**Hand-over: visit to the regional plant protection service**

The service lends spraying gear to growers' co-operatives whose fields are too wet for tractors. It is tendering for folding six-rotor spray drone frames, each with a 10 litre tank, 3,000 a year. Its workshops fit their own rotor units, battery, pump and flight controller. This is a middle-priced product: price counts, but so do repairs.

- Rotor units clamp on a 30 mm round tube, with the rotor's axis 36 mm beyond the tube's end. Each gives 116 N at 52 A. Propellers are 610 mm, with at least 75 mm between neighbouring discs.
- Battery: 12 cells, 50.4 V full, 4.3 kg, 200 x 150 x 110 mm, changed without tools. It gives 80 A in hover and 314 A for up to 20 s. Plugs are QS10 for the battery, XT60 for rotors, XT30 for pump and controller.
- The pump has four M3 screws, 70 x 45 mm apart, and an 8 mm hose. A small radar goes under the nose.
- Frame and tank weigh 5.5 kg at most. With a full tank and 9 kg of equipment, battery included, take-off mass stays under the 25 kg licence limit.
- Folded without tools, and without rotor units, it fits 800 x 750 x 620 mm. The arms stay folded over farm tracks (0.5 g).
- It stands on a 20 degree slope, tank full or empty, with 50 mm ground clearance, and survives a 3 g landing fully loaded.
- Crews fill it in gloves, through a 75 mm funnel.
- Expect sun, rain, spray and daily rinsing, but no immersion. The electrics must stay dry.

We have a general plastics and metalwork shop with its own toolroom: moulding, blowing, casting, sheet work, machining, tube work, welding and finishing. Outside suppliers cover extrusions, composites, rubber, circuit boards and fasteners.

## Design

**What the rotors ask of the frame**

Six rotors on a circle stand as far apart as the circle's radius. Propellers of 610 mm with 75 mm between them need at least 685 mm; I take 701 mm, which leaves 91 mm. The tubes then end at 665 mm.

Full thrust is 6 x 116 = 696 N, about three times the weight of a 24 kg craft. I put the fold 302.5 mm out, where one rotor gives 116 N x 0.3985 m = 46 N m. At the arm's inner end, 98 mm from the centre, it gives 116 x 0.603 = 70 N m. These two moments size the hinge and the hub.

**Folding arms that are longer than the gap between them**

The hinges are 302.5 mm apart, and each tube reaches 362 mm from its hinge. Folded flat, a tube would run into its neighbour's hinge. Folded down, it would leave the rotor's axis about 70 mm above the mud.

So I lean each hinge's axis 10 degrees. The tube swings 131 degrees and climbs on the way. It crosses the next hinge with its centre 40 mm above the arms' plane, 6 mm clear of the hinge's top, and snaps into a hook there.

**A lock that takes out the play**

A toggle latch would be quicker, but its play would show as tilt at the rotor. I use a trough, open on the folding side, in which the open tube lies. A fluted sleeve slides down the tube and screws over the trough on a 6 mm pitch thread, and its cone closes the trough on the tube. Four turns free the sleeve, and it then slides clear, 66 mm in all.

The trough is PPS-GF40, because it must keep its stiffness when wet; nylon softens as it takes up water. The moving half and the sleeve are PA6-GF30. An M4 bolt clamps a brass bush of 6.25 mm in the ears, and the knuckle turns on it with 0.05 mm of play.

The outer arm is a bought carbon tube, 30 x 28 mm. Its section modulus is 639 mm³, so at the trough's tip it sees 116 x 349 / 639 = 63 MPa, a fraction of what woven carbon bears.

**A hub where metal carries the moment**

A moulded hub with six closed sockets would have fewer pieces, but nylon softens when wet and creeps under a lasting load, which would let the arms tilt. Instead, two 3 mm aluminium frames lie above and below the inner arms, 34 mm apart between their middles. Each takes 70 / 0.034, about 2,060 N, from every arm. Two 4 mm spring pins per arm and frame carry that, and screws hold the stack together.

The frames' sides run straight from arm to arm, so they are pushed or pulled and not bent. The highest plain stress is 2,060 / (12.6 x 3.04) = 54 MPa, beside a screw hole, against a yield of about 276 MPa.

The inner arm is an eight-sided 6063-T6 extrusion, 28 x 31 mm. Its wall is 1.3 mm, with 5 mm ridges where screws and pins enter. The body hangs below the arms and carries legs, board and seals. Its holes leave 0.6 mm round the arms' screws, so that shrinkage does not fight the frames.

**Tank and battery between the legs**

A battery on top of the hub would bring the height to 547 + 110 = 657 mm, over the limit. A tray of its own would add mass. I let the tank carry it: the tank's top has a bay 180 x 228 mm at its floor, with a strap slot on each side. The battery slides in over the tail and leaves about 65 mm under the body.

The bay's sides reach only 15 to 22 mm up the battery, too little to keep it in, so a 38 mm hook-and-loop strap holds it down. Each half is threaded through its own sewn eye round the bar beside its slot, so that neither gets lost, and they overlap by 80 mm on top. A bounce that lifts the battery with 3 g, or 127 N, pulls that overlap with 127 / (2 x 0.916) = 69 N.

The tank hangs by four bolts from clamps on the legs. Where the bolts pass, its two walls are pinched into a solid flange. Spacers take the bolts' preload, so the HDPE carries only the tank's load. Blind inserts take the pump and the radar.

The filler stands ahead of the body. Its 96 mm neck has a three-start thread, so the lobed cap comes off in 300 degrees, and 83 mm stays clear between the ribs in its mouth.

**Standing on a slope**

With the tank empty I put the centre of gravity near 400 mm. Straight legs at the body's 107 mm would tip at atan(107/400) = 15 degrees. Splayed 20 degrees to skids at 234 mm, they reach 30.

The legs are 19.05 x 1.2 mm tube in 6061-T6. At 25 kg and 3 g each leg takes 184 N on a 127 mm lever, which gives 23.4 N m / 283 mm³ = 83 MPa. On one skid alone it is 166 MPa.

**314 A, kept dry**

Two 6 AWG leads run from the battery's panel plug, over a trestle on the top frame, to the power board. At 314 A they warm by about 3 K a second (23.6 A/mm²), so 60 K in 20 s. With 8 AWG it would be about 150 K, and from a start at 50 °C that reaches the insulation's 200 °C.

The rotor leads run through tube, hinge and inner arm to one XT60 socket each. Pump and controller have fused XT30 sockets; the pump's lead enters by a membrane grommet. The controller sits on a plate above the board, out of the arms' load path.

Canopy, arms and plug each have a seal, foam bungs close the inner arms, and two duckbill valves drain the well.

**What 3,000 a year pays for**

Injection moulds pay off for the body, canopy, hinges and clamps, and a blow mould for the tank. The body's ports flare 31 degrees to each side, so four slides can clear all six. The frames are laser cut and their pin holes drilled in one jig. The 18,000 root straps justify a stamping die. Coarse inside threads are turned after moulding, which avoids unscrewing cores.

**Building and mending it**

The bottom frame goes into the body. Each finished arm is pushed through its port, pinned, and screwed from below with its strap. The top frame closes the hub. Then come legs and skids, board and plate, leads, tank with its strap, filler cap and canopy.

Six screws lift the canopy and give access to board, plugs and leg screws. An outer arm comes off by its sleeve, one bolt and the bush, which is pressed out of the ears. An inner arm means driving out spring pins, which is bench work.

**Check against the brief**

- Disc spacing: met, 91 mm.
- Full thrust: missed in the hinge. Frames and tubes hold by the sums above. The inner arms, their pins and the hinge are to be tested. In the hinge I estimate 138 MPa where a single thread crest bears, against about 180 MPa for the material. That is a margin of 1.3, and aircraft parts are given 1.5, so the trough and its thread must be strengthened until they see at most 180 / 1.5 = 120 MPa, and less by as much as the black material weakens in hot sun. The sleeve may have to grow with them.
- 10 litres: to be tested by filling; I estimate 10.6 to the brim.
- Mass: my own goal is 4.44 kg. The pieces add up to an estimated 4.9 kg, which misses that goal but keeps the brief's 5.5 kg. Take-off is then 23.9 kg against 25 kg. With a 5.5 kg frame and the tank filled to the brim it would be 5.5 + 9 + 10.6 = 25.1 kg, so the tank needs a 10 litre mark, which the model lacks. The stronger trough and the thicker body may together add 5.5 - 4.9 = 0.6 kg at most. To be weighed with them.
- Folded size: met, 704 x 632 x 547 mm within 800 x 750 x 620 mm.
- Staying folded: to be tested. I expect the hook to hold 18 to 35 N against 6 N.
- Ground clearance: met, 63 mm under the outlet elbow where 50 mm is asked.
- Slope: 30 degrees against 20, on an estimated centre of gravity with the tank empty, which a full tank lowers; to be tested.
- 3 g landing: the leg tubes hold, at 166 MPa on one skid against a yield of 276 MPa; the moulded sockets, tees, tank clamps and the tank itself are to be tested.
- Supply: the leads hold 20 s, and the QS10 plugs are rated for 400 A peak. The board's main joint, about 99 A steady by estimate, makes ten times that heat at 314 A. Its temperature after 20 s has to be worked out, and then it is to be tested at 314 A.
- Pump and hose: met, with four M3 inserts 70 x 45 mm apart and an elbow for 8 mm hose.
- Battery: its 200 x 150 mm fits the bay's 228 x 180 mm, and its strap opens by hand. The strap's grip when wet and muddy is to be tested.
- Radar: four M3 inserts are there; to be tested with the buyer's unit.
- Filling: the 75 mm funnel is met, 83 mm; the cap's grip in gloves is to be tested.
- Rain and rinsing: to be tested.
- Sun and spray: not shown. The pale tank needs a UV-stabilised HDPE, and tank, tail window and seals must be soaked in the growers' sprays.
- Price: not costed; pieces, tools and labour have still to be priced for 3,000 a year.

Three weak spots remain. The tank's wall may thin to about 0.7 mm in the bay's floor, so first shots must be sectioned, and the parison thickened there until the floor bears the battery at 3 g. One rotor at full thrust on a tied-down craft loads the nylon body to an estimated 67 MPa, so crews must not test rotors that way. Some workshop will do it all the same, so the body must be thickened between arms and legs; how much has to be worked out for wet nylon, and it costs mass. The rotors' supply has no fuse and relies on the battery's own protection. The brief promises none, so the battery must be ordered with a cut-off that breaks a short circuit and still passes 314 A for 20 s.

You will find no stronger trough or thicker body in the model that follows, and the battery's cut-off has still to be agreed with the service, which buys the battery. All three hold up the frame's release.

design.py (build123d, millimetres) builds the pieces and their assembly, and ends with product, the parts list, where each made piece names the folder of its shop programs. Its other words: bodies: what moves as one, the first standing still; joins: how the copies of a body hold; joints: a tree, each at 0 in the pose drawn; after: joints that move first; holds_by: the pair that keeps a setting, or hand, or load; stops: copies that meet at the end of a range; followers: pushed along until they touch; cables: drawn only; order: each copy with the way it comes from, and how far; show: about six seconds of the product at work; comes_out: pulls right out; slings: cloth or cord fast to two bodies; limbs: a latch, tab or flap that bends as part of its piece; carries: the load of its use; yearly: how many are made in a year; spec: the ratings, loads, sizes and flows of such a product; tools: tool points with their payload. Part 1 of 3:

FILE: design.py
"""Six-arm folding spray drone frame with a 10 litre tank, as sold: without rotor units, battery and pump."""
import functools
import math

from build123d import *


LOW = (Align.CENTER, Align.CENTER, Align.MIN)
DRAFT, BORE_DRAFT = 1, 0.55
M3_CLEAR, M5_CLEAR, INSERT_D, INSERT_L = 3.4, 5.5, 4, 5
INSERT_GRIP = 0.4  # a hole is this much under its insert's knurl; the insert is drawn at the hole's size

# Arms: radii from the middle of the body
ARM_Z, ARM_COUNT, TIP_R = 470, 6, 665
ARM_ANGLES = [k * 360 / ARM_COUNT for k in range(ARM_COUNT)]
ARM_W, ARM_H, ARM_CHAMFER, ARM_CORNER = 28, 31, 8, 3
ARM_WALL, ARM_LAND, LAND_W, SEAT_PLAY, RIB_PLAY, LEAD_IN = 1.3, 5, 6, 0.4, 0.2, 0.8
ARM_START, ARM_END = 98, 293
ROOT_PINS, ROOT_SCREWS, ROOT_PIN_D, ROOT_PIN_L = (104, 130), (112, 138), 4, 8
BUNG_R, BUNG_T, BUNG_GRIP, BUNG_HOLE = 286, 5, 0.5, 9
MOUTH_R, MOUTH_FLARE = 153.6, 31
HINGE_SCREWS, CANOPY_SCREW_R = (259, 282), 148
ARM_TAPS = [(r - ARM_START, side) for r in (*ROOT_SCREWS, *HINGE_SCREWS) for side in (-1, 1)] + [(CANOPY_SCREW_R - ARM_START, 1)]
ARM_PINS = [(r - ARM_START, side) for r in ROOT_PINS for side in (-1, 1)]
TUBE_D, TUBE_BORE, BOND_LINE = 30, 28, 0.12
ROTOR_R, THRUST, ROTOR_AMPS = 701, 116, 52  # the buyer's rotor unit: its axis, its full thrust in N and its current then
SEAL_RIM, SEAL_WIDER, SEAL_GRIP, SEAL_T = 3.2, 1.2, 0.5, 2

# Fold hinge: x along the arm from the pivot, z along the pivot
PIVOT_R, PIVOT_OFFSET, PIVOT_TILT, FOLD = 302.5, 20, 10, 131
HINGE_MOUTH, HINGE_WALL, BEAD_L, BEAD_H, COLLAR_R, COLLAR_END = -55.5, 3.5, 4, 1.2, 19.5, 9.5
COLLAR_BEAD_R, COLLAR_BEAD_L = 20.1, 3.5
HINGE_FLOOR = ARM_END - PIVOT_R
TROUGH_R, TROUGH_BORE, TROUGH_EDGE, TROUGH_FILLET = 19.3, 15.1, 7, 8
CONE_START, CONE_END, CONE_R, TAKE_UP = 44, 49.5, 17.9, 2.3
EAR_Z, EAR_R, EAR_BACK, EAR_REACH = 19, 7.5, -10.5, 29
BUSH_D, BUSH_BORE, BUSH_L, EAR_BORE, KNUCKLE_BORE, CABLE_BORE = 6.25, 4.35, 37.8, 6.23, 6.3, 23
BAND_START, BAND_END, SPIGOT_L, KNUCKLE_D, KNUCKLE_H, WEB_BACK, WEB_FRONT = -6, 6.5, 40, 11, 30.3, -2, 3
LOCK_PITCH, LOCK_DEPTH, LOCK_CREST, LOCK_START, LOCK_TURNS, LOCK_PLAY = 6, 1.4, 1.4, 13, 3, 0.2
SLEEVE_START, SLEEVE_END, SLEEVE_R, SLEEVE_FLUTES, SLEEVE_TRAVEL = 11, 57, 23.3, 36, 66
RELIEF_START, RELIEF_END, RELIEF_R, GROOVE_SHIFT = 32, 36, TROUGH_R + LOCK_DEPTH + LOCK_PLAY + 0.05, 0.29
GROOVE_R, GROOVE_TIP = TROUGH_R + LOCK_DEPTH + LOCK_PLAY, LOCK_CREST + 2 * LOCK_PLAY

# Hook, in the arm's frame
HOOK_R, HOOK_Z, HOOK_Y, HOOK_W = 270.3, 40.3, -11, 10
HOOK_T = 3
HOOK_SKEW, HOOK_SPREAD, HOOK_BASE, FINGER_ROOT = 22.5, 2.9, 2.5, 14
HINGE_TOP = ARM_H / 2 + HINGE_WALL

# Body and canopy: heights from the arms' plane
QUARTER = [(158, 30), (128, 54), (110, 119), (44, 157)]
PORT_R, CORNER_R = QUARTER[0][0], 6
BODY_BOTTOM, BODY_RIM, LIP_TOP, LEDGE_W, LIP_T, BODY_WALL = -22, 18, 23, 2.5, 1.2, 2.5
DECK_TOP, WELL_R, SIDE_WALL, SIDE_TOP, RIB_T, BOSS_D = -6, 94.5, 2.5, 4, 1.7, 8
DECK_BOTTOM, FLOOR_TOP = DECK_TOP - BODY_WALL, BODY_BOTTOM + BODY_WALL
FRAME_T, FRAME_OPENING, FRAME_RING, TONGUE_ROOT, TONGUE_TIP, TONGUE_END = 3.04, 68, 16, 18, 12, 144
FRAME_Z, FRAME_DECK = ARM_H / 2, ARM_H / 2 + FRAME_T
ROOT_STRAP_W, ROOT_STRAP_T, ROOT_STRAP_ENDS, ROOT_PLAY, POST_L = 12, 1.52, (99, 144), 0.6, 15
CANOPY_SEAT = FRAME_Z + POST_L
BOARD_Z, BOARD_D, BOARD_T, BOARD_SCREW_R = -13, 132, 2, 54
PLUG_W, PLUG_T, PLUG_KEY, PLUG_NOSE, PLUG_BACK, PLUG_POLE, POLE_D, SHROUD_T, SHROUD_L = 40, 17, 4, 20, 14, 10.5, 10, 1.5, 14
PLUG_RIM, PLUG_EAR, PLUG_FLANGE, PLUG_SEAT, PLUG_Y, SOCKET_Y, SOCKET_BASE = 3, 28, 3, 0.8 * SEAL_T, 130, 34, 7.5
LEAD_HOLE, LEAD_D, HOLDER_H, HOLDER_L, HOLDER_WALL, HOLDER_SCREW_X = 11.2, 8.5, 39, 8, 2.4, 21
HOLDER_Y = FRAME_OPENING + FRAME_RING / 2
GROMMET_Y, GROMMET_D, DRAIN_Y, DRAIN_D = -122, 16, 89, 6
PLATE_T, PLATE_W, PLATE_L, STANDOFF_L, CLINCH_HOLE = 2.66, 104, 64, 25, 4.2
XT30_X, XT30_Y, FUSE_SETBACK = 9, -PLATE_L / 2 - 10, 14
GASKET_T, CANOPY_WALL, SKIRT_T, SKIRT_Z, WELL_D, CREASE_R, RIM_R = 1.6, 2, 1.5, 19.2, 7.6, 2.5, 2
RIDGE_TOP, RIDGE_R, RIDGE_HALF, FLANK_DROP, FLANK_Y = 77, 375, 57.5, 327, -8
BRIM, REAR_PANEL, WING = (55, 680), (69.5, 350), (76.5, 330)  # apex and radius of each dome
PANEL_W, PANEL_H, PANEL_D, PANEL_Z, LAMP_X, PANEL_SCREW_X = 90, 29, 7, 2.5, 34, 21
WINDOW_TOP_W, WINDOW_BOTTOM_W, WINDOW_H, WINDOW_Z, WINDOW_FLUTES = 32, 24, 22, 6, 9

# Landing gear
GEAR_D, GEAR_WALL = 19.05, 1.2  # 3/4 inch stock tube
GEAR_BORE = GEAR_D + 0.15
SKID_X, SKID_Z, SKID_L, LEG_Y, LEG_X, LEG_SPLAY, LEG_BEND_R = 234, 19, 524, 66, 107, 20, 90
LEG_SEAT, LEG_ROOF, LEG_FOOT, LEG_FIT, LEG_PIN, PIN_D, PIN_L = 14.5, 3, 12, 19.1, 20, 4, 22
PLUG_D, PLUG_L, PLUG_HEAD_D, PLUG_HEAD, PLUG_TAP, PLUG_BORE = GEAR_D - 2 * GEAR_WALL - 0.2, 27, 17.9, 5, 11, 10
LEG_TOP = ARM_Z + LEG_SEAT - PLUG_HEAD
KNEE_Z = SKID_Z + (SKID_X - LEG_X) / math.tan(math.radians(LEG_SPLAY))
PAD_D, PAD_L, PAD_END = 38, 165, 267
PAD_BORE, SKID_CAP_H, SKID_CAP_DOME, SKID_CAP_L, SKID_CAP_GRIP = GEAR_D - 0.8, 4, 3, 10, 0.25
TEE_D, TEE_L, TEE_H, TEE_EAR_Y, TEE_EAR_Z, SLIT, EAR_HALF, TEE_BOSS = 25.4, 32, 42, 16, 36, 1.5, 4.5, 14.7
TEE_DRILL, DRILL_POINT = 19, 1 / math.tan(math.radians(59))  # the point's height for each mm of radius
CLAMP_Z, CLAMP_L, CLAMP_EAR_X, CLAMP_EARS = 250, 39, 17, (-6, 12)
LUG_X, LUG_H, LUG_W, LUG_CORNER = 124, 32, 15, 2
LUG_FLOOR, LUG_POCKET_W, LUG_KNURL, LUG_INSERT_L = 5.8, 10.5, 7, 6
LUG_INSERT_D = LUG_KNURL - INSERT_GRIP
CLIP_H, CLIP_EAR_X, CLIP_LOW_Z, CLIP_HIGH_Z = 8, 16, 280, 401

# Tank: in the product's frame
TANK_WALL, TANK_EDGE, LEDGE_Z, KEEL_Z, TANK_BOLT_X = 2.4, 6, 231, 134, 132
FLANGE_Z = LEDGE_Z - 1.5 * TANK_WALL
NOSE_R, NOSE_FLARE, FILLER_Y, FILLER_Z, FILLER_TILT, FILLER_HOLE = 66, 17, -221, 299, 10, 108.4
BAY_X, BAY_FRONT, BAY_REAR, BAY_FLOOR, RADAR_Y = 90, -118, 114, 270, -199
CHIN, KEEL_FRONT, KEEL_REAR, STERN = (-185, 171), (-155, KEEL_Z), (22, KEEL_Z), (150, 198)  # y and z
RADAR_SPOT, CHIN_SPOT = (20, 26), (31, 11)
PUMP_X, PUMP_ROWS, MOUNT_D, MOUNT_L, MOUNT_THREAD = 35, (50, 95), 5, 7, 5.5
MOUNT_KNURL = MOUNT_D + INSERT_GRIP
STRAP_X, STRAP_L, STRAP_W, STRAP_BAR_H = 129.5, 40, 4, 10
BELT_W, BELT_T, BELT_LAP, BATTERY_TOP = 38, 2, 80, BAY_FLOOR + 110  # the battery's strap, which goes through those slots
OUTLET_Y, OUTLET_HOLE, OUTLET_THREAD, OUTLET_PITCH, OUTLET_L = -22, 20, 27, 2, 33
OUTLET_SHOULDER, OUTLET_RELIEF, OUTLET_CAP_H, OUTLET_RIBS, PORT_D, PORT_PITCH, PORT_L = -10, 3.15, 17, 12, 13.16, 1.337, 7  # the port is G1/4
SPACER_D, SPACER_L = 15, 29
SPACER_FLOOR, SPACER_BORE, LIMITER_D, INSERT_HEAD, FLANGE_HOLE = 9, 11, 9, 1, 10
SPACER_NOSE = LEDGE_Z + LUG_FLOOR - LUG_INSERT_L - FLANGE_Z
STRAINER_D, STRAINER_RIM, OUTLET_PILOT, OUTLET_LEAD_IN, GASKET_SEAT = 21, 1.2, 4.8, 0.6, 0.8
WELD_SHEAR, WELD_PILOT, WELD_BEAD_W, WELD_BEAD_H, WELD_CURL, TRAP_W, TRAP_DEPTH = 0.35, 0.7, 1.6, 0.6, 0.5, 1.2, 0.8

# Filler: heights from the tank's deck, along the neck
NECK_FLANGE_R, NECK_BASE_R, NECK_STEP, NECK_R, NECK_TOP = 60, 56.5, 25, 48, 41.5
CAP_LEAD, CAP_STARTS, CAP_DEPTH, CAP_CREST, CAP_PLAY, CAP_START, CAP_TURNS, DRIVE_TOP = 15, 3, 2, 0.9, 0.5, 28.5, 0.6, 39
CAP_BORE, CAP_GROOVE_TIP, CAP_GROOVE_SHIFT, CAP_RELIEF, CAP_RELIEF_W = NECK_R + CAP_PLAY, 1.3, 0.45, 37.5, 4.15
CAP_R, CAP_LOBES, CAP_BOTTOM, CAP_SEAT, CAP_CROWN = 60, 12, 27, 43.1, 49.5
RING_BOTTOM, RING_WALL, RING_WINDOW_Z = 11.5, 2.5, 18.5
TETHER_W, TETHER_T, TETHER_PIN, TETHER_LOOP = 13, 2, (-65, 17), 15
STEM_D, STEM_FOOT, EYE_D, BUTTON_Z = 8, 42, 10.8, CAP_CROWN + TETHER_T + 0.3
VALVE_D = 12
SEAL_BORE, SEAL_D, OUTLET_GASKET_BORE, OUTLET_GASKET_D = 87, 2 * (CAP_BORE + 0.3), 16, 24.7


def polar(r, degrees):
    return r * math.cos(math.radians(degrees)), r * math.sin(math.radians(degrees))


def leg_x(z):
    """Where the splayed part of a leg passes that height."""
    return SKID_X - (z - SKID_Z) * math.tan(math.radians(LEG_SPLAY))


def outline(points, radius=0):
    with BuildSketch() as sketch:
        add(Face(Wire.make_polygon(points if sum(a[0] * b[1] - a[1] * b[0] for a, b in zip(points, [*points[1:], points[0]])) > 0 else points[::-1])))
        if radius:
            fillet(sketch.vertices(), radius)
    return sketch.sketch.face()


def box_outline(w, h, radius=0, x=0, y=0):
    return outline([(x - w / 2, y - h / 2), (x + w / 2, y - h / 2), (x + w / 2, y + h / 2), (x - w / 2, y + h / 2)], radius)


def disc(d, x=0, y=0):
    return Face(Wire.make_circle(d / 2, Plane((x, y, 0))))


def raised(faces, start, end, draft=DRAFT, plane=Plane.XY, mode=Mode.ADD):
    """Extrudes faces of the plane from one level to another; they narrow on the way by the draft."""
    base, way, solids = plane.offset(start), plane.z_dir * (1 if end > start else -1), []
    for face in faces if isinstance(faces, list) else [faces]:
        solid = Solid.extrude(base * face, way * abs(end - start))
        walls = [wall for wall in solid.faces() if abs(wall.normal_at().dot(way)) < 0.5]
        solids.append(solid.draft(walls, Plane(base.origin, z_dir=way), draft) if draft else solid)
    add(solids, mode=mode)


def both_ways(face, half, draft=DRAFT, plane=Plane.XY, mode=Mode.ADD):
    """Extrudes to both sides of the parting."""
    for side in (1, -1):
        raised(face, 0, side * half, draft, plane, mode)


def turned(points, axis=Axis.Z, mode=Mode.ADD):
    """Revolves (radius, height) points about Z, or (x, radius) points about X."""
    revolve(Plane.XZ * outline(points), axis, mode=mode)


def core_pin(d, plane, length=90):
    """What a mould's core leaves: a bore that has its size at the plane and widens along its normal."""
    return Solid.make_cone(d / 2, d / 2 + length * math.tan(math.radians(BORE_DRAFT)), length, plane)


def waisted_bore(d, plane):
    """Two cores that meet at the plane."""
    return [core_pin(d, plane), core_pin(d, -plane)]


def thread(radius, depth, crest, pitch, start, turns, sink=0.3):
    """A right-hand 60 degree ridge about Z that starts on +X, a solid for each turn."""
    foot = crest / 2 + (depth + sink) * math.tan(math.radians(30))
    section = Plane.XZ * outline([(radius - sink, -foot), (radius + depth, -crest / 2), (radius + depth, crest / 2), (radius - sink, foot)])
    return [Pos(0, 0, start + k * pitch) * Solid.sweep(section, Wire([Edge.make_helix(pitch, pitch * min(1, turns - k), radius)]), is_frenet=True) for k in range(math.ceil(turns))]


def octagon(grow=0, radius=None, wider=0):
    """The inner arm's section, grown all round."""
    w, h, c = ARM_W / 2 + grow + wider, ARM_H / 2 + grow, ARM_CHAMFER + grow * (2 - math.sqrt(2))
    return outline([(w, c - h), (w, h - c), (w - c, h), (c - w, h), (-w, h - c), (-w, c - h), (c - w, -h), (w - c, -h)], ARM_CORNER + grow if radius is None else radius)


def plan(inset=0):
    """The body's outline from above, moved inward."""
    half = [(x, -y) for x, y in QUARTER[::-1]] + QUARTER
    face = outline(half + [(-x, -y) for x, y in half], CORNER_R)
    return Face(face.outer_wire().offset_2d(-inset)) if inset else face


def twelve_sided(apothem):
    return outline([polar(apothem / math.cos(math.radians(15)), 15 + 30 * k) for k in range(12)])


def facing(degrees):
    """The upright plane whose normal is that arm; its y is up."""
    return Plane((0, 0, 0), (*polar(1, degrees + 90), 0), (*polar(1, degrees), 0))


FRONT, REAR = facing(270), facing(90)
ALONG_ARM = facing(0)
LEG_SPOTS = [(sx * LEG_X, sy * LEG_Y) for sx in (1, -1) for sy in (-1, 1)]
BOARD_SPOTS = [polar(BOARD_SCREW_R, a + 30) for a in ARM_ANGLES]
PLATE_SPOTS = [(x, y) for x, y in BOARD_SPOTS if abs(x) > 1]
PLUG_SPOTS = [(side * PLUG_EAR, PLUG_Y) for side in (1, -1)]
CLINCH_SPOTS = [(side * PLUG_EAR, SOCKET_Y) for side in (1, -1)]
HOLDER_SPOTS = [(side * HOLDER_SCREW_X, HOLDER_Y) for side in (1, -1)]
PIN_SPOTS = [polar(r, a) for a in ARM_ANGLES for r in ROOT_PINS]
DRAIN_SPOTS = [(0, -DRAIN_Y), (0, DRAIN_Y)]


# ---------------------------------------------------------------- body

def window_outline(grow=0):
    top, bottom, h = WINDOW_TOP_W / 2 + grow, WINDOW_BOTTOM_W / 2 + grow, WINDOW_H / 2 + grow
    return outline([(-bottom, WINDOW_Z - h), (bottom, WINDOW_Z - h), (top, WINDOW_Z + h), (-top, WINDOW_Z + h)], 1)


def rib_lines():
    """Ribs under the deck, from end to end."""
    quarter = [((83, 50), (98, 60)), ((108, 55), (107, 16)), ((97.5, 72), (67.5, 85)), ((106, 78), (99, 123))]
    return [tuple((sx * x, sy * y) for x, y in line) for line in quarter for sx in (1, -1) for sy in (1, -1)]


def rib_outline(a, b, t=RIB_T):
    a, b = Vector(*a), Vector(*b)
    n = (b - a).normalized().rotate(Axis.Z, 90) * (t / 2)
    return outline([tuple(p)[:2] for p in (a - n, b - n, b + n, a + n)])


def arm_station():
    """An arm's trough: a floor for the bottom frame's tongue, and two walls that guide the arm in."""
    with BuildPart() as station:
        for end in (SIDE_TOP, BODY_BOTTOM):
            raised(box_outline(PORT_R - WELL_R - 1.8, ARM_W + 2 * (SEAT_PLAY + SIDE_WALL) + 0.4, x=(PORT_R + WELL_R - 3.8) / 2), DECK_TOP - 1, end, 0.6)
    return station.part


def arm_trough():
    """The room for an inner arm and the tongue under it."""
    start, end, high = ARM_START - SEAT_PLAY, MOUTH_R + 0.15, LIP_TOP + FRAME_DECK
    lean = high * math.tan(math.radians(0.6))
    with BuildPart() as trough:
        raised(box_outline(end - start + 2 * lean, ARM_W + 2 * (SEAT_PLAY + lean), x=(start + end) / 2), LIP_TOP, -FRAME_DECK, 0.6)
        raised(box_outline(12, TONGUE_ROOT + 2 * (SEAT_PLAY + lean), x=WELL_R + 1), LIP_TOP, -FRAME_DECK, 0.6)
        split(bisect_by=Plane.XY.offset(SIDE_TOP + 1), keep=Keep.BOTTOM)
    return trough.part


def port_mouth():
    """The opening in the wall. It flares to both sides: that leads the arm in, and lets a slide leave aslant."""
    depth = PORT_R + 1 - MOUTH_R
    return [Solid.extrude(ALONG_ARM.offset(MOUTH_R) * octagon(SEAT_PLAY + 0.1, 0), (depth, side * depth * math.tan(math.radians(MOUTH_FLARE)), 0)) for side in (1, -1)]


def wall_openings():
    """Behind the tail window; behind the nose panel a knock-out for the buyer's camera."""
    front = QUARTER[3][1]
    with BuildPart() as openings:
        raised(box_outline(24, 10, 3, y=PANEL_Z), front + 1, front - 2.9, plane=FRONT)
        raised([disc(2.4, x, PANEL_Z) for x in (-PANEL_SCREW_X, PANEL_SCREW_X)], front + 1, front - 5, 0, FRONT)
        raised(window_outline(-2.5), front + 1, front - 5, plane=REAR)
    return openings.part


def leg_socket():
    """As it is moulded, with two grooves that take the ends of the leg's pin."""
    with BuildPart() as socket:
        raised(disc(LEG_FIT - 0.2), BODY_BOTTOM, LEG_SEAT, BORE_DRAFT)
        raised(box_outline(PIN_D + 0.5, PIN_L + 0.8), BODY_BOTTOM, LEG_SEAT - LEG_PIN + PIN_D, BORE_DRAFT)
        raised(disc(M5_CLEAR), LEG_SEAT, LEG_SEAT + LEG_ROOF, 0)
    return socket.part


LEG_DRILLED = LEG_SEAT - PLUG_HEAD + 0.9


@functools.cache
def make_body(reamed=True):
    front = QUARTER[3][1]
    with BuildPart() as legs:
        raised([disc(GEAR_D + 6.4, *spot) for spot in LEG_SPOTS], DECK_TOP, LEG_SEAT + LEG_ROOF)
        raised([disc(GEAR_D + 6.6, *spot) for spot in LEG_SPOTS], DECK_BOTTOM, BODY_BOTTOM, 0.6)
        for start, end in ((DECK_TOP, LEG_SEAT - LEG_PIN + PIN_D + 2.5), (DECK_BOTTOM, BODY_BOTTOM)):
            raised([box_outline(PIN_D + 5.5, PIN_L + 6, 2, *spot) for spot in LEG_SPOTS], start, end, 0.6)
        for start, end in ((DECK_TOP, LEG_SEAT), (DECK_BOTTOM, BODY_BOTTOM)):
            raised([rib_outline((x * 1.1, y), (x * 1.15, y * 1.02), 3) for x, y in LEG_SPOTS], start, end, 0.6)
        raised([rib_outline(a, b) for a, b in rib_lines()], DECK_BOTTOM, BODY_BOTTOM, 0.6)
        raised([disc(BOSS_D, *spot) for spot in PLUG_SPOTS], DECK_BOTTOM, DECK_BOTTOM - 4.5)
        raised([disc(BOSS_D, *spot) for spot in PLUG_SPOTS], DECK_TOP, DECK_TOP + PLUG_SEAT)
    with BuildPart() as holes:
        with Locations(LEG_SPOTS):
            add(leg_socket())
        for spots, top in ((BOARD_SPOTS, BOARD_Z), (PLUG_SPOTS, DECK_TOP + PLUG_SEAT)):
            raised([disc(INSERT_D, *spot) for spot in spots], top, top - INSERT_L - 1.3, 0)
        raised([Pos(0, PLUG_Y) * plug_outline(0.3), disc(GROMMET_D, 0, GROMMET_Y)], DECK_TOP, DECK_BOTTOM, 0)
        raised([disc(DRAIN_D, *spot) for spot in DRAIN_SPOTS], FLOOR_TOP, BODY_BOTTOM, 0)
    with BuildPart() as arm_holes:  # wide enough for the moulding to shrink and swell under the frames
        raised([disc(d + 2 * ROOT_PLAY, r) for d, radii in ((3, ROOT_SCREWS), (ROOT_PIN_D, ROOT_PINS)) for r in radii], BODY_BOTTOM, -FRAME_DECK, 0)
    with BuildPart(mode=Mode.PRIVATE) as reamer:
        turned([(0, BODY_BOTTOM), (LEG_FIT / 2, BODY_BOTTOM), (LEG_FIT / 2, LEG_DRILLED - 0.5), (TEE_DRILL / 2, LEG_DRILLED - 0.5), (TEE_DRILL / 2, LEG_DRILLED),
                (TEE_DRILL / 2 - 2, LEG_DRILLED + 2 * DRILL_POINT), (0, LEG_DRILLED + 2 * DRILL_POINT)])
    with BuildPart() as body:
        # Wall, lip and deck
        raised(plan(), BODY_RIM, BODY_BOTTOM)
        raised(plan(LEDGE_W), BODY_RIM, LIP_TOP)
        raised(plan(LEDGE_W + LIP_T), LIP_TOP, DECK_TOP, 0.7, mode=Mode.SUBTRACT)
        raised(plan(BODY_WALL + 0.6), BODY_BOTTOM, DECK_BOTTOM, mode=Mode.SUBTRACT)
        raised(twelve_sided(WELL_R + BODY_WALL + 0.3), DECK_BOTTOM, BODY_BOTTOM)
        # The front wall is cut back over a comb of ribs
        raised(box_outline(84, 8, y=1 - front), BODY_BOTTOM, BODY_BOTTOM + 4, 5, mode=Mode.SUBTRACT)
        raised([rib_outline((x, 1 - front), (x, -136), 2) for x in range(-36, 37, 12)], DECK_BOTTOM, BODY_BOTTOM, 0.7)
        with PolarLocations(0, ARM_COUNT):
            add(arm_station())
        # Well for the power board
        raised(twelve_sided(WELL_R + 0.7), LIP_TOP, FLOOR_TOP, mode=Mode.SUBTRACT)
        raised([disc(BOSS_D, *spot) for spot in BOARD_SPOTS], FLOOR_TOP, BOARD_Z)
        add(legs.part)
        for room in (arm_trough(), *port_mouth(), *arm_holes.solids()):
            add([Rot(0, 0, a) * room for a in ARM_ANGLES], mode=Mode.SUBTRACT)
        add(holes.solids() + wall_openings().solids(), mode=Mode.SUBTRACT)
        if reamed:
            add([Pos(*spot) * reamer.part for spot in LEG_SPOTS], mode=Mode.SUBTRACT)
    return body.part


def frame_outline():
    """A hexagon whose sides run straight from arm to arm, with a tongue along each arm."""
    root = (FRAME_OPENING + FRAME_RING - TONGUE_ROOT / 4) / math.cos(math.radians(30))
    half = [(root, TONGUE_ROOT / 2), (ROOT_PINS[0] + 10, TONGUE_ROOT / 2), (TONGUE_END, TONGUE_TIP / 2)]
    tongue = [(r, -y) for r, y in half] + half[::-1]
    return outline([tuple(Vector(*p).rotate(Axis.Z, a))[:2] for a in ARM_ANGLES for p in tongue], 4)


def hub_frame(drilled, more_holes=()):
    with BuildPart() as frame:
        with BuildSketch():
            add(frame_outline())
            add(outline([polar(FRAME_OPENING / math.cos(math.radians(30)), a) for a in ARM_ANGLES], 20), mode=Mode.SUBTRACT)
            with Locations([polar(r, a) for a in ARM_ANGLES for r in ROOT_SCREWS] + list(more_holes)):
                Circle(M3_CLEAR / 2, mode=Mode.SUBTRACT)
        extrude(amount=FRAME_T)
        if drilled:
            raised([disc(ROOT_PIN_D, *spot) for spot in PIN_SPOTS], 0, FRAME_T, 0, mode=Mode.SUBTRACT)
    return frame.part


def make_top_frame(drilled=True):
    """The hub's upper chord, pinned and screwed on top of the six arms: their thrust squeezes it with 2060 N."""
    return hub_frame(drilled, HOLDER_SPOTS)


def make_bottom_frame(drilled=True):
    """The hub's lower chord, pinned under the arms: it is stretched by the same force, so that their moment passes through metal alone."""
    return hub_frame(drilled)


def make_root_strap():
    """The body hangs on it under each arm; it spreads the pull of the two screws, and shuts the pins' holes."""
    start, end = ROOT_STRAP_ENDS
    with BuildPart() as strap:
        with BuildSketch():
            add(box_outline(end - start, ROOT_STRAP_W, 3, (start + end) / 2))
            with Locations([(r, 0) for r in ROOT_SCREWS]):
                Circle(M3_CLEAR / 2, mode=Mode.SUBTRACT)
        extrude(amount=ROOT_STRAP_T)
    return strap.part


def step_plane(a, b, slope, inset):
    """The flank below the edge a to b; it falls away to the right of that edge."""
    a, b = Vector(*a), Vector(*b)
    along = (b - a).normalized()
    out = along.cross(Vector(0, 0, 1)).normalized()
    normal = out * math.sin(math.radians(slope)) + out.cross(along) * math.cos(math.radians(slope))
    return Plane(a - normal * inset, along, normal)


def ball(centre, radius):
    """A sphere whose poles and seam lie far from the canopy."""
    return Plane(centre, (0, 0, -1), (0, 1, 0)) * Solid.make_sphere(radius)


def sloping(face):
    return face.normal_at().Z > 0.1


def shared_edges(faces, others):
    return list(dict.fromkeys(edge for face in faces for edge in face.edges() if any(edge in other.edges() for other in others if other != face)))


def canopy_panel(dome, edges, inset):
    """A raised panel on the +x side: a dome that ends in sloping flanks."""
    apex, radius = dome
    with BuildPart() as panel:
        raised(box_outline(130, 340, x=95), 25, 90, 0)
        add(ball((0, 0, apex - radius), radius - inset), mode=Mode.INTERSECT)
        for a, b in edges:
            split(bisect_by=step_plane(a, b, 52, inset), keep=Keep.BOTTOM)
        if not inset:
            fillet(shared_edges(panel.faces().filter_by(sloping), panel.faces().filter_by(sloping)), CREASE_R)
    return panel.part


def canopy_block(block, inset, set_back=0, at_rim=True):
    """A block cut to the body's outline; outside, its rim is rounded."""
    with BuildPart() as cut:
        add(block)
        raised(plan(inset or set_back), SKIRT_Z - bool(inset), 90, mode=Mode.INTERSECT)
        if at_rim and not inset:
            fillet(shared_edges(cut.faces().filter_by(sloping), cut.faces().filter_by(lambda face: 0.01 < face.normal_at().Z < 0.03)), RIM_R)
    return cut.part


@functools.cache
def canopy_form(inset):
    """The canopy as a solid, all its faces moved inward."""
    wing_corner, notch_out, notch_in = (117.5, -32, 54), (115, 33, 48), (97.5, 47, 52.5)
    with BuildPart() as ridge:
        with Locations((0, 0, RIDGE_TOP - RIDGE_R)):
            Cylinder(RIDGE_R - inset, 220, rotation=(0, 90, 0))
        raised(box_outline(230, 340), 25, 90, 0, mode=Mode.INTERSECT)
        for side in (1, -1):
            add(ball((side * (RIDGE_HALF - FLANK_DROP), FLANK_Y, RIDGE_TOP - FLANK_DROP), FLANK_DROP * math.sqrt(2) - inset), mode=Mode.INTERSECT)
        if not inset:
            fillet(ridge.edges().group_by(Axis.Z)[-1], CREASE_R)
    with BuildPart() as brim:
        raised(box_outline(340, 340), SKIRT_Z - 2, 90, 0)
        add(ball((0, 0, BRIM[0] - BRIM[1]), BRIM[1] - inset), mode=Mode.INTERSECT)
    wing = canopy_panel(WING, [((113, -100, 42), wing_corner), (wing_corner, (65, 4, 70))], inset)
    middle = canopy_panel(REAR_PANEL, [((40, -70, 60), (100, -70, 48)), ((100, -70, 48), (117, -45, 47)), ((117, -45, 47), notch_out), (notch_out, notch_in)], inset)
    rear = canopy_panel(REAR_PANEL, [((60, 0, 60), (100, 10, 55)), (notch_in, (80.5, 132, 36))], inset)
    with BuildPart() as form:
        add(canopy_block(brim.part, inset))
        add(canopy_block(ridge.part, inset, 0.1))
        for panel in (canopy_block(wing, inset, 0.2), canopy_block(middle, inset, 0.3, at_rim=False), canopy_block(rear, inset, 0.2)):
            add(panel)
            add(panel.mirror(Plane.YZ))
    return form.part


@functools.cache
def make_canopy():
    """The skirt is rebated to leave 1 mm round the body's lip, and the screws' holes are slots toward the middle."""
    with BuildPart() as room:
        add(canopy_form(CANOPY_WALL))
        raised(plan(SKIRT_T), SKIRT_Z, LIP_TOP + 1, 2)
        for angle in ARM_ANGLES:
            raised(disc(WELL_D + 3.6, *polar(CANOPY_SCREW_R, angle)), 55, CANOPY_SEAT, mode=Mode.SUBTRACT)
    with BuildPart() as canopy:
        add(canopy_form(0))
        add(room.part, mode=Mode.SUBTRACT)
        for angle in ARM_ANGLES:
            raised(disc(WELL_D + 0.3, *polar(CANOPY_SCREW_R, angle)), 55, CANOPY_SEAT + 2, 0.6, mode=Mode.SUBTRACT)
            raised(Rot(0, 0, angle) * box_outline(M3_CLEAR + 1.4, M3_CLEAR + 0.2, M3_CLEAR / 2, CANOPY_SCREW_R), CANOPY_SEAT, CANOPY_SEAT + 2, 0, mode=Mode.SUBTRACT)
    return canopy.part


def make_canopy_gasket():
    with BuildPart() as gasket:
        raised(plan(0.2), 0, GASKET_T, 0)
        raised(plan(LEDGE_W), 0, GASKET_T, 0, mode=Mode.SUBTRACT)
    return gasket.part


def make_nose_panel():
    """Built on its back, face up."""
    with BuildPart() as panel:
        raised(box_outline(PANEL_W, PANEL_H, 4), 0, PANEL_D, 4)
        chamfer(panel.edges().group_by(Axis.Z)[-1], 1)
        raised(box_outline(PANEL_W - 4, PANEL_H - 4, 2), 0, PANEL_D - 2, 4, mode=Mode.SUBTRACT)
        for side in (1, -1):
            raised(disc(15, side * LAMP_X), PANEL_D - 2, 0.5, 2)
            raised(disc(11.5, side * LAMP_X), PANEL_D, 2, 8, mode=Mode.SUBTRACT)
            raised(disc(7, side * PANEL_SCREW_X), PANEL_D - 2, 0)
            raised(disc(4.3, side * PANEL_SCREW_X), PANEL_D, 3, mode=Mode.SUBTRACT)
            raised(disc(2.4, side * PANEL_SCREW_X), 0, 3, 0, mode=Mode.SUBTRACT)
            raised(disc(2.4, side * 15), PANEL_D - 2, PANEL_D, 0, mode=Mode.SUBTRACT)
        raised(box_outline(19, 8, 3.5), PANEL_D, PANEL_D - 2, 10, mode=Mode.SUBTRACT)
    return panel.part


def make_tail_window():
    """Clear, fluted cover for the status lamp, with a rim that enters the wall."""
    with BuildPart() as window:
        raised(window_outline(), 0, 2.2, 8)
        for k in range(WINDOW_FLUTES):
            raised(box_outline(WINDOW_BOTTOM_W - 3 + 0.8 * k, 1, y=WINDOW_Z + 2.2 * (k - (WINDOW_FLUTES - 1) / 2)), 2.2, 1.8, 25, mode=Mode.SUBTRACT)
        raised(window_outline(-2.7), 0, -2)
        raised(window_outline(-4.1), -2, 0, mode=Mode.SUBTRACT)
    return window.part


def make_equipment_plate():
    """Carries the flight controller on four standoffs, out of the arms' load path, and leaves the six rotor sockets and both XT30 outlets open from above.
    The board's plug is screwed down on its two lugs."""
    with BuildPart() as plate:
        with BuildSketch():
            RectangleRounded(PLATE_W, PLATE_L, 5)
            add(box_outline(2 * PLUG_EAR + 10, 20, 3, y=SOCKET_Y - 4.5))
            with GridLocations(PLATE_W, 0, 2, 1):
                RectangleRounded(24, 32, 6, mode=Mode.SUBTRACT)
            add(box_outline(PLUG_W + 1, 2 * PLUG_T + 1, 2, y=SOCKET_Y + PLUG_T / 2), mode=Mode.SUBTRACT)
            with Locations(PLATE_SPOTS):
                Circle(M3_CLEAR / 2, mode=Mode.SUBTRACT)
            with Locations(CLINCH_SPOTS):
                Circle(CLINCH_HOLE / 2, mode=Mode.SUBTRACT)
            with Locations((0, 6 - PLATE_L / 2), (0, SOCKET_Y - PLUG_T)):
                SlotOverall(24, 4, mode=Mode.SUBTRACT)
        extrude(amount=PLATE_T)
    return plate.part


def make_power_board():
    with BuildPart() as board:
        with BuildSketch():
            add(twelve_sided(BOARD_D / 2))
            with Locations(BOARD_SPOTS):
                Circle(1.6, mode=Mode.SUBTRACT)
            with Locations((-PLUG_POLE, SOCKET_Y), (PLUG_POLE, SOCKET_Y)):
                Circle(LEAD_HOLE / 2, mode=Mode.SUBTRACT)
        extrude(amount=BOARD_T)
    return board.part


def plug_outline(grow=0):
    """The main plugs' section; the two cut corners at the minus pole are its key."""
    w, h, key = PLUG_W / 2 + grow, PLUG_T / 2 + grow, PLUG_KEY + grow * (2 - math.sqrt(2))
    return outline([(-w, -h), (w - key, -h), (w, key - h), (w, h - key), (w - key, h), (-w, h)], 2.5 + grow)


def poles(d):
    return [disc(d, side * PLUG_POLE) for side in (1, -1)]


def make_battery_plug():
    """QS10 panel plug with 10 mm pins, one at each end of the main lead; it looks down, and its origin is under its flange."""
    with BuildPart() as plug:
        raised(plug_outline(), -PLUG_NOSE, PLUG_BACK, 0)
        raised([plug_outline(PLUG_RIM), box_outline(2 * PLUG_EAR + 9, 11, 4)], 0, PLUG_FLANGE, 0)
        raised([disc(M3_CLEAR, side * PLUG_EAR) for side in (1, -1)], 0, PLUG_FLANGE, 0, mode=Mode.SUBTRACT)
        raised(plug_outline(-SHROUD_T), -PLUG_NOSE, SHROUD_L - PLUG_NOSE, 0, mode=Mode.SUBTRACT)
        raised(poles(POLE_D), SHROUD_L - PLUG_NOSE, 2 - PLUG_NOSE, 0)
    return plug.part


def make_board_socket():
    """The QS10 socket that is soldered into the power board."""
    top = SOCKET_BASE + SHROUD_L
    with BuildPart() as socket:
        raised(plug_outline(), 0, SOCKET_BASE, 0)
        raised(plug_outline(-SHROUD_T - 0.15), SOCKET_BASE, top, 0)
        chamfer(socket.edges().group_by(Axis.Z)[-1], 0.5)
        raised(poles(POLE_D), top, SOCKET_BASE, 0, mode=Mode.SUBTRACT)
        raised(poles(LEAD_HOLE - 0.2), 0, -BOARD_T - 1, 0)
    return socket.part


def make_lead_holder(drilled=True):
    """A trestle on the top frame; the two main leads snap into its eyes at the top of their arch."""
    eye, foot = LEAD_D / 2 - 0.15, HOLDER_SCREW_X + 4.5
    with BuildSketch() as shape:
        add(box_outline(2 * foot, HOLDER_WALL, y=HOLDER_WALL / 2))
        for side in (1, -1):
            add(rib_outline((side * (PLUG_POLE + 3), HOLDER_WALL / 2), (side * HOLDER_WALL / 2, HOLDER_H), HOLDER_WALL))
        add(box_outline(2 * PLUG_POLE, HOLDER_WALL + 0.6, y=HOLDER_H))
        for side in (1, -1):
            with Locations((side * PLUG_POLE, HOLDER_H)):
                Circle(eye + HOLDER_WALL)
                Circle(eye, mode=Mode.SUBTRACT)
            add(outline([(side * (PLUG_POLE + x), HOLDER_H + z) for x, z in ((0, -2), (8, -4.4), (8, 4.4), (0, 2))]), mode=Mode.SUBTRACT)
    with BuildPart() as holder:
        both_ways(shape.sketch.face(), HOLDER_L / 2, 0.6, Plane.XZ)
        if drilled:
            raised([disc(M3_CLEAR, x) for x, y in HOLDER_SPOTS], 0, HOLDER_WALL, 0, mode=Mode.SUBTRACT)
    return holder.part


def make_plug_seal():
    """Grips the battery plug, and is squeezed on the deck by its flange."""
    with BuildPart() as seal:
        raised(plug_outline(PLUG_RIM), 0, SEAL_T, 0)
        raised(plug_outline(-SEAL_GRIP), 0, SEAL_T, 0, mode=Mode.SUBTRACT)
    return seal.part


def make_drain_valve():
    """A duckbill that lets water out of the well and no spray in."""
    r = DRAIN_D / 2
    with BuildPart() as valve:
        turned([(r - 1, 0.6), (r + 1.5, 0.6), (r + 1.5, 0), (r, 0), (r, -BODY_WALL), (r + 0.6, -BODY_WALL), (0.6, -8), (0, -8), (0, -7), (r - 1, -BODY_WALL)])
    return valve.part


def make_grommet():
    """Its 13 mm bore passes the pump's XT30 plug, 11.4 mm across corners; the pierced membrane closes round the lead."""
    r = GROMMET_D / 2
    bore = r - 1.5
    with BuildPart() as grommet:
        turned([(0, -0.5), (0, 0), (bore, 0), (bore, 1.5), (r + 2, 1.5), (r + 2, 0), (r, 0), (r, -BODY_WALL), (r + 1, -BODY_WALL), (r, -4), (bore, -4), (bore, -0.5)])
    return grommet.part


# ---------------------------------------------------------------- arms

def arm_bore_corners(grow=0):
    wall = ARM_WALL - grow
    w, h, c = ARM_W / 2 - wall, ARM_H / 2 - wall, ARM_CHAMFER - wall * (2 - math.sqrt(2))
    quarter = [(w, h - c), (w - c, h), (LAND_W / 2 - grow / 2, ARM_H / 2 - ARM_LAND + grow)]
    half = quarter + [(-y, z) for y, z in quarter[::-1]]
    return half + [(-y, -z) for y, z in half]


def arm_bore(grow=0):
    """The hollow of the extrusion; the ridges at top and bottom carry the threads."""
    return outline(arm_bore_corners(grow), 1)


def make_inner_arm():
    with BuildPart() as arm:
        raised(octagon(), 0, ARM_END - ARM_START, 0, ALONG_ARM)
        raised(arm_bore(), 0, ARM_END - ARM_START, 0, ALONG_ARM, Mode.SUBTRACT)
        for d, holes in ((3, ARM_TAPS), (ROOT_PIN_D, ARM_PINS)):
            for x, side in holes:
                raised(disc(d, x), 0, side * ARM_H / 2, 0, mode=Mode.SUBTRACT)
    return arm.part


def make_port_seal():
    """A rain collar, pushed against the wall; only its grip on the arm holds it there."""
    with BuildPart() as seal:
        raised(octagon(SEAL_RIM, wider=SEAL_WIDER), 0, SEAL_T, 0)
        raised(octagon(-SEAL_GRIP), 0, SEAL_T, 0, mode=Mode.SUBTRACT)
    return seal.part


def make_arm_bung():
    """Closed-cell foam that shuts the inner arm behind the open hinge; it stretches over the rotor's plug and grips the lead."""
    with BuildPart() as bung:
        raised(arm_bore(BUNG_GRIP), 0, BUNG_T, 0)
        raised(disc(BUNG_HOLE), 0, BUNG_T, 0, mode=Mode.SUBTRACT)
    return bung.part


LEVEL = Plane.XY.rotated((-PIVOT_TILT, 0, 0))  # the arm's own level, seen from the leaning hinge
LEVEL_ALONG = Plane((0, 0, 0), LEVEL.y_dir, (1, 0, 0))


def channel_outline():
    lean = 35 * math.tan(math.radians(0.6))
    with BuildSketch() as sketch:
        Circle(TROUGH_BORE)
        add(outline([(0, -TROUGH_BORE), (35, -TROUGH_BORE - lean), (35, TROUGH_BORE + lean), (0, TROUGH_BORE)]))
    return sketch.sketch.face()

def hinge_socket():
    """The room for the inner arm, and behind it the way for the rotor's lead. Six straight ribs with a lead-in clear the largest extrusion;
    epoxy fills what is left, 0.03 to 0.4 mm on the ribs, so that the smallest one sits as fast."""
    start, corner = HINGE_MOUTH - 40, Vector(ARM_W - ARM_CHAMFER, ARM_H - ARM_CHAMFER) / 2
    ribs = [box_outline(LAND_W + 2, 2, y=side * (ARM_H / 2 + RIB_PLAY + 1)) for side in (1, -1)]
    ribs += [Pos(sy * corner.X, sz * corner.Y) * Rot(0, 0, math.degrees(math.atan2(sz, sy))) * box_outline(2, LAND_W, x=RIB_PLAY + 1) for sy in (1, -1) for sz in (1, -1)]
    with BuildPart() as room:
        raised(octagon(RIB_PLAY + 0.05 + (HINGE_FLOOR - start) * math.tan(math.radians(BORE_DRAFT))), start, HINGE_FLOOR, BORE_DRAFT, LEVEL_ALONG)
        raised(ribs, start, HINGE_FLOOR, 0, LEVEL_ALONG, Mode.SUBTRACT)
        raised(octagon(RIB_PLAY + LEAD_IN + 0.5), HINGE_MOUTH - 1, HINGE_MOUTH + 2.5, 26.5, LEVEL_ALONG)
        raised(disc(CABLE_BORE), HINGE_FLOOR, BAND_START + 1, plane=ALONG_ARM)
    return room.part


@functools.cache
def make_fixed_hinge(drilled=True):
    floor, bead, lean = HINGE_FLOOR, COLLAR_END - COLLAR_BEAD_L, EAR_REACH * math.tan(math.radians(BORE_DRAFT))
    with BuildSketch() as ear:
        add(outline([(EAR_BACK, 0), (COLLAR_END - 0.6, 0), (EAR_R, PIVOT_OFFSET + 1), (3.5, EAR_REACH), (EAR_BACK + 0.6, EAR_REACH)]))
        fillet(ear.vertices().group_by(Axis.Y)[-1], 4)
    with BuildPart() as ears:
        both_ways(ear.sketch.face(), EAR_Z + 1, 0)
        raised(outline([(0, -EAR_Z), (EAR_REACH, lean - EAR_Z), (EAR_REACH, EAR_Z - lean), (0, EAR_Z)]), -20, 20, 0, ALONG_ARM, Mode.INTERSECT)
    with BuildSketch() as open_side:
        add(outline([(COLLAR_END - 0.6, COLLAR_R + 5), (COLLAR_END + 0.4, TROUGH_EDGE), (60, TROUGH_EDGE), (60, COLLAR_R + 5)]))
        fillet(open_side.vertices().group_by(Axis.Y)[0].sort_by(Axis.X)[0], TROUGH_FILLET)
    with BuildPart() as hinge:
        # Collar with its bead, threaded trough and cone
        turned([(floor - 3, 0), (floor - 3, COLLAR_R - 2), (floor - 1, COLLAR_R), (bead - 1, COLLAR_R), (bead, COLLAR_BEAD_R), (COLLAR_END - 1, COLLAR_BEAD_R),
                (COLLAR_END + 1, TROUGH_R), (CONE_START, TROUGH_R), (CONE_END - 0.2, CONE_R), (CONE_END + 0.3, 0)], Axis.X)
        add([ALONG_ARM * turn for turn in thread(TROUGH_R, LOCK_DEPTH, LOCK_CREST, LOCK_PITCH, LOCK_START, LOCK_TURNS)])
        both_ways(open_side.sketch.face(), 25, 0, mode=Mode.SUBTRACT)
        # Socket for the inner arm with the bead round its mouth, and the ears
        raised(octagon(HINGE_WALL + BEAD_H), HINGE_MOUTH, HINGE_MOUTH + BEAD_L, 0, LEVEL_ALONG)
        raised(octagon(HINGE_WALL), HINGE_MOUTH, floor, 0, LEVEL_ALONG)
        raised(octagon(HINGE_WALL), floor, floor + 2.5, 45, LEVEL_ALONG)
        add(ears.part)
        with BuildPart(mode=Mode.SUBTRACT):
            raised(channel_outline(), BAND_START - 1.5, 60, 0, ALONG_ARM)
            split(bisect_by=Plane((BAND_START - 0.3, -TROUGH_BORE, 0), (0, 0, 1), (1, 0.011, 0)))
        add(hinge_socket(), mode=Mode.SUBTRACT)
        if drilled:
            both_ways(disc(EAR_BORE, 0, PIVOT_OFFSET), EAR_Z, 0, mode=Mode.SUBTRACT)
            for r in HINGE_SCREWS:
                both_ways(disc(M3_CLEAR, r - PIVOT_R), HINGE_TOP + 1, 0, LEVEL, Mode.SUBTRACT)
    return hinge.part


@functools.cache
def make_moving_hinge(drilled=True):
    r, end = TUBE_D / 2, BAND_END + SPIGOT_L
    with BuildPart() as half:
        # The band's root is tapered, so that it swings clear of the trough
        turned([(BAND_START, 0), (BAND_START, r - 0.8), (0, r), (BAND_END, r), (BAND_END, TUBE_BORE / 2 - BOND_LINE), (end - 1, TUBE_BORE / 2 - BOND_LINE), (end, TUBE_BORE / 2 - 0.6), (end, 0)], Axis.X)
        both_ways(disc(KNUCKLE_D, 0, PIVOT_OFFSET), KNUCKLE_H / 2, 0.6)
        both_ways(outline([(WEB_BACK, 3), (WEB_FRONT, 3), (WEB_FRONT, PIVOT_OFFSET), (WEB_BACK, PIVOT_OFFSET)]), r - 0.4, 0.6)
        add(core_pin(CABLE_BORE, ALONG_ARM.offset(BAND_START)), mode=Mode.SUBTRACT)
        if drilled:
            both_ways(disc(KNUCKLE_BORE, 0, PIVOT_OFFSET), KNUCKLE_H / 2, 0, mode=Mode.SUBTRACT)
        else:
            add(waisted_bore(KNUCKLE_BORE - 0.8, Plane((0, PIVOT_OFFSET, 0))), mode=Mode.SUBTRACT)
    return half.part


def make_pivot_bush():
    with BuildPart() as bush:
        Cylinder(BUSH_D / 2, BUSH_L)
        Cylinder(BUSH_BORE / 2, BUSH_L, mode=Mode.SUBTRACT)
    return bush.part


def make_outer_arm():
    with BuildPart() as tube:
        with BuildSketch(ALONG_ARM):
            Circle(TUBE_D / 2)
            Circle(TUBE_BORE / 2, mode=Mode.SUBTRACT)
        extrude(amount=TIP_R - PIVOT_R - BAND_END)
    return tube.part


@functools.cache
def make_lock_sleeve(threaded=True):
    """Along Z, with the same stations as the hinge. Its cone presses the trough on to the tube: drawn touching, with 2 mm left to tighten."""
    slide, slope = TUBE_D / 2 + 0.15, (TROUGH_R - CONE_R) / (CONE_END - 0.2 - CONE_START)
    bore = [(TROUGH_R + 0.52, SLEEVE_START), (TROUGH_R + LOCK_PLAY, CONE_START - (LOCK_PLAY - 0.02) / slope), (CONE_R + 0.02 - slope * (TAKE_UP + 0.2), CONE_END + TAKE_UP),
            (slide, CONE_END + TAKE_UP), (slide + 0.1, SLEEVE_END - 0.6), (slide + 0.6, SLEEVE_END)]
    with BuildPart() as flute:
        raised(outline([(SLEEVE_R - 1, -1.6), (SLEEVE_R + 0.5, -1.3), (SLEEVE_R + 0.5, 1.3), (SLEEVE_R - 1, 1.6)]), 12.5, 41, 0.55)
    with BuildPart() as sleeve:
        turned([*bore, (18.8, SLEEVE_END), (19.3, SLEEVE_END - 0.6), (19.6, 52.5), (20.4, 52), (21, 49), (SLEEVE_R - 0.3, 42), (SLEEVE_R, 13.5), (SLEEVE_R + 0.6, 13), (SLEEVE_R + 0.7, SLEEVE_START)])
        if threaded:
            turned([(RELIEF_R - 2, RELIEF_START - 2), (RELIEF_R, RELIEF_START), (RELIEF_R, RELIEF_END), (RELIEF_R - 2, RELIEF_END + 2)], mode=Mode.SUBTRACT)
            start = LOCK_START + GROOVE_SHIFT - LOCK_PITCH
            for turn in thread(GROOVE_R - LOCK_DEPTH, LOCK_DEPTH, GROOVE_TIP, LOCK_PITCH, start, 1.5 + LOCK_TURNS - 0.25):
                add(turn, mode=Mode.SUBTRACT)
        with PolarLocations(0, SLEEVE_FLUTES):
            add(flute.part)
    return sleeve.part


ACROSS_HOOK = Plane((0, HOOK_Y, 0), (1, 0, 0), (0, -1, 0))


def hook_outline():
    """A C round the folded tube, which crosses it aslant; the finger stands 2.9 mm inside the tube's way, behind a lead-in."""
    r = TUBE_D / 2 + 0.1
    with BuildSketch() as sketch:
        with Locations((0, HOOK_Z - HINGE_TOP)):
            SlotCenterToCenter(2 * HOOK_SPREAD, 2 * (r + HOOK_T), rotation=HOOK_SKEW)
        add(outline([(-19, 0), (17.5, 0), (17.5, 8.5), (-15, 11.5)]))
        add(outline([(3.5, 33), (17, 33), (17, 40.3), (3.5, 40.5)]))
        with Locations((0, HOOK_Z - HINGE_TOP)):
            SlotCenterToCenter(2 * HOOK_SPREAD, 2 * r, rotation=HOOK_SKEW, mode=Mode.SUBTRACT)
        add(outline([(-1, 5.3), (30, 9.7), (30, 45.4), (9, 34.7), (-1, 29.5)]), mode=Mode.SUBTRACT)
    return sketch.sketch.face()


def hook_hollow():
    """Cores the foot out from below."""
    with BuildPart() as hollow:
        raised(box_outline(31, 4.4, x=-0.5, y=HOOK_Y), -1, 9)
        raised(outline([(-15.8, -1), (16, -1), (16, 5.1), (-2.7, 2.4), (-8, 2.9), (-13.6, 5.2)]), -HOOK_W, HOOK_W, 0, ACROSS_HOOK, Mode.INTERSECT)
    return hollow.part


@functools.cache
def make_arm_hook():
    with BuildPart() as hook:
        both_ways(hook_outline(), HOOK_W / 2, 0.6, ACROSS_HOOK)
        raised(outline([(0, 0), (15.5, 0), (15.5, HOOK_BASE - 0.1), (0, HOOK_BASE + 0.06)]), -15.5, 16, 0, Plane.YZ.shift_origin((0, HOOK_Y, 0)))
        raised([disc(M3_CLEAR, r - HOOK_R) for r in HINGE_SCREWS], 0, HOOK_BASE + 1, 0, mode=Mode.SUBTRACT)
        add(hook_hollow(), mode=Mode.SUBTRACT)
    return hook.part


# ---------------------------------------------------------------- landing gear

def leg_corners():
    """Top, knee and foot of a leg's centre line, from its top."""
    foot = Vector(SKID_X - LEG_X, 0, SKID_Z - LEG_TOP) + Vector(0, 0, LEG_FOOT).rotate(Axis.Y, -LEG_SPLAY)
    return Vector(0, 0, 0), Vector(0, 0, KNEE_Z - LEG_TOP), foot


def make_leg():
    with BuildPart() as leg:
        with BuildLine() as path:
            FilletPolyline(*leg_corners(), radius=LEG_BEND_R)
        with BuildSketch():
            Circle(GEAR_D / 2)
            Circle(GEAR_D / 2 - GEAR_WALL, mode=Mode.SUBTRACT)
        sweep(path=path.line)
        both_ways(disc(PIN_D + 0.1, 0, PLUG_HEAD - LEG_PIN), GEAR_D, 0, Plane.XZ, Mode.SUBTRACT)
    return leg.part


def make_leg_plug():
    """Bonded and pinned in the leg, its head on the tube's end; the leg's screw draws that head against the socket's roof."""
    r, head, bore = PLUG_D / 2, PLUG_HEAD_D / 2, PLUG_BORE / 2
    with BuildPart() as plug:
        turned([(bore, -PLUG_L), (r - 0.5, -PLUG_L), (r, 0.5 - PLUG_L), (r, -PLUG_HEAD), (head, -PLUG_HEAD), (head, -0.5), (head - 0.5, 0), (2.5, 0),
                (2.5, -PLUG_TAP), (bore, -PLUG_TAP - (bore - 2.5) * DRILL_POINT)])
        both_ways(disc(PIN_D, 0, -LEG_PIN), GEAR_D, 0, Plane.XZ, Mode.SUBTRACT)
    return plug.part


def make_skid():
    with BuildPart() as skid:
        with BuildSketch(Plane.XZ):
            Circle(GEAR_D / 2)
            Circle(GEAR_D / 2 - GEAR_WALL, mode=Mode.SUBTRACT)
        extrude(amount=SKID_L / 2, both=True)
        for y in (-LEG_Y, LEG_Y):
            both_ways(disc(M3_CLEAR, y), GEAR_D, 0, Plane.YZ, Mode.SUBTRACT)
    return skid.part


def make_skid_pad():
    with BuildPart() as pad:
        Cylinder(PAD_D / 2, PAD_L, align=LOW)
        fillet(pad.edges().filter_by(GeomType.CIRCLE), 3)
        Cylinder(PAD_BORE / 2, PAD_L, align=LOW, mode=Mode.SUBTRACT)
    return pad.part


def make_skid_cap():
    """A domed plug in the skid's end."""
    r, bore, top = GEAR_D / 2, GEAR_D / 2 - GEAR_WALL, SKID_CAP_H + SKID_CAP_DOME
    with BuildPart() as cap:
        with BuildSketch(Plane.XZ):
            with BuildLine():
                Polyline((0, top), (0, SKID_CAP_H), (bore - 1.5, SKID_CAP_H - 1), (bore - 1.5, -SKID_CAP_L), (bore - 0.6, -SKID_CAP_L), (bore + SKID_CAP_GRIP, 2 - SKID_CAP_L), (bore + SKID_CAP_GRIP, 0), (r, 0), (r, SKID_CAP_H))
                TangentArc((0, top), (r, SKID_CAP_H), tangent=(1, 0))
            make_face()
        revolve(axis=Axis.Z)
    return cap.part


def tee_socket():
    """The leg's seat as it is moulded, the drain under it and the slit."""
    with BuildPart() as socket:
        add(core_pin(GEAR_D - 0.8, Plane.XY.offset(LEG_FOOT)))
        raised(disc(GEAR_D - 4), LEG_FOOT, 0)
        raised(box_outline(SLIT + 1.2, 50), TEE_H + 40, 19, BORE_DRAFT)
    return socket.part


@functools.cache
def make_skid_tee(reamed=True):
    """Z along the leg, Y along the skid."""
    with BuildPart() as tee:
        both_ways(disc(TEE_D), TEE_L / 2, 0, Plane.XZ)
        raised(disc(TEE_D - 0.8), 0, TEE_H, 0)
        both_ways(box_outline(2 * TEE_EAR_Y + 9, 9, 4, y=TEE_EAR_Z), EAR_HALF, plane=Plane.YZ)
        both_ways(disc(7.5), TEE_BOSS, plane=Plane.YZ)
        add([*waisted_bore(GEAR_BORE, Plane.XZ), tee_socket()], mode=Mode.SUBTRACT)
        if reamed:
            turned([(0, LEG_FOOT - DRILL_POINT * TEE_DRILL / 2), (TEE_DRILL / 2, LEG_FOOT), (TEE_DRILL / 2, LEG_FOOT + 0.5), (GEAR_BORE / 2, LEG_FOOT + 0.5), (GEAR_BORE / 2, TEE_H), (0, TEE_H)], mode=Mode.SUBTRACT)
        for y, z in ((0, 0), (-TEE_EAR_Y, TEE_EAR_Z), (TEE_EAR_Y, TEE_EAR_Z)):
            both_ways(disc(M3_CLEAR, y, z), TEE_BOSS, 0, Plane.YZ, Mode.SUBTRACT)
    return tee.part


PLUMB = Plane.XY.rotated((0, LEG_SPLAY, 0))  # the level, seen from a splayed leg
CLAMP_X = leg_x(CLAMP_Z)


def clamp_pocket():
    """Cores the lug out above the insert for the tank's bolt, whose head lies on its floor; it is open along the leg and toward the tank."""
    with BuildPart() as pocket:
        raised(box_outline(30, LUG_POCKET_W, x=-TEE_D / 2 - 14.4), 50, -20, BORE_DRAFT)
        split(bisect_by=PLUMB.offset(LEDGE_Z - CLAMP_Z + LUG_FLOOR))
    return pocket.part


def clamp_slit():
    with BuildPart() as slit:
        raised(box_outline(25, SLIT + 1.1, x=14), CLAMP_L / 2 + 40, -CLAMP_L / 2, BORE_DRAFT)
    return slit.part


@functools.cache
def make_tank_clamp(drilled=True):
    """Z along the leg, the ears toward +X."""
    inner, low = LUG_X - CLAMP_X, LEDGE_Z - CLAMP_Z
    with BuildPart() as clamp:
        both_ways(disc(TEE_D), CLAMP_L / 2, 0)
        both_ways(outline([(inner, low), (-4.5, low), (-15, low + LUG_H), (inner, low + LUG_H)], LUG_CORNER), LUG_W / 2, 0.6, Plane((0, 0, 0), PLUMB.x_dir, (0, -1, 0)))
        for z in CLAMP_EARS:
            both_ways(box_outline(CLAMP_EAR_X - 2, 10, 4.5, CLAMP_EAR_X / 2 + 6, z), EAR_HALF, plane=Plane.XZ)
        add([*waisted_bore(GEAR_BORE, Plane.XY), clamp_slit(), clamp_pocket()], mode=Mode.SUBTRACT)
        for z in CLAMP_EARS:
            both_ways(disc(M3_CLEAR, CLAMP_EAR_X, z), EAR_HALF, 0, Plane.XZ, Mode.SUBTRACT)
        if drilled:
            raised(disc(LUG_INSERT_D, TANK_BOLT_X - CLAMP_X), low - 1, low + LUG_FLOOR + 1, 0, PLUMB, Mode.SUBTRACT)
    return clamp.part
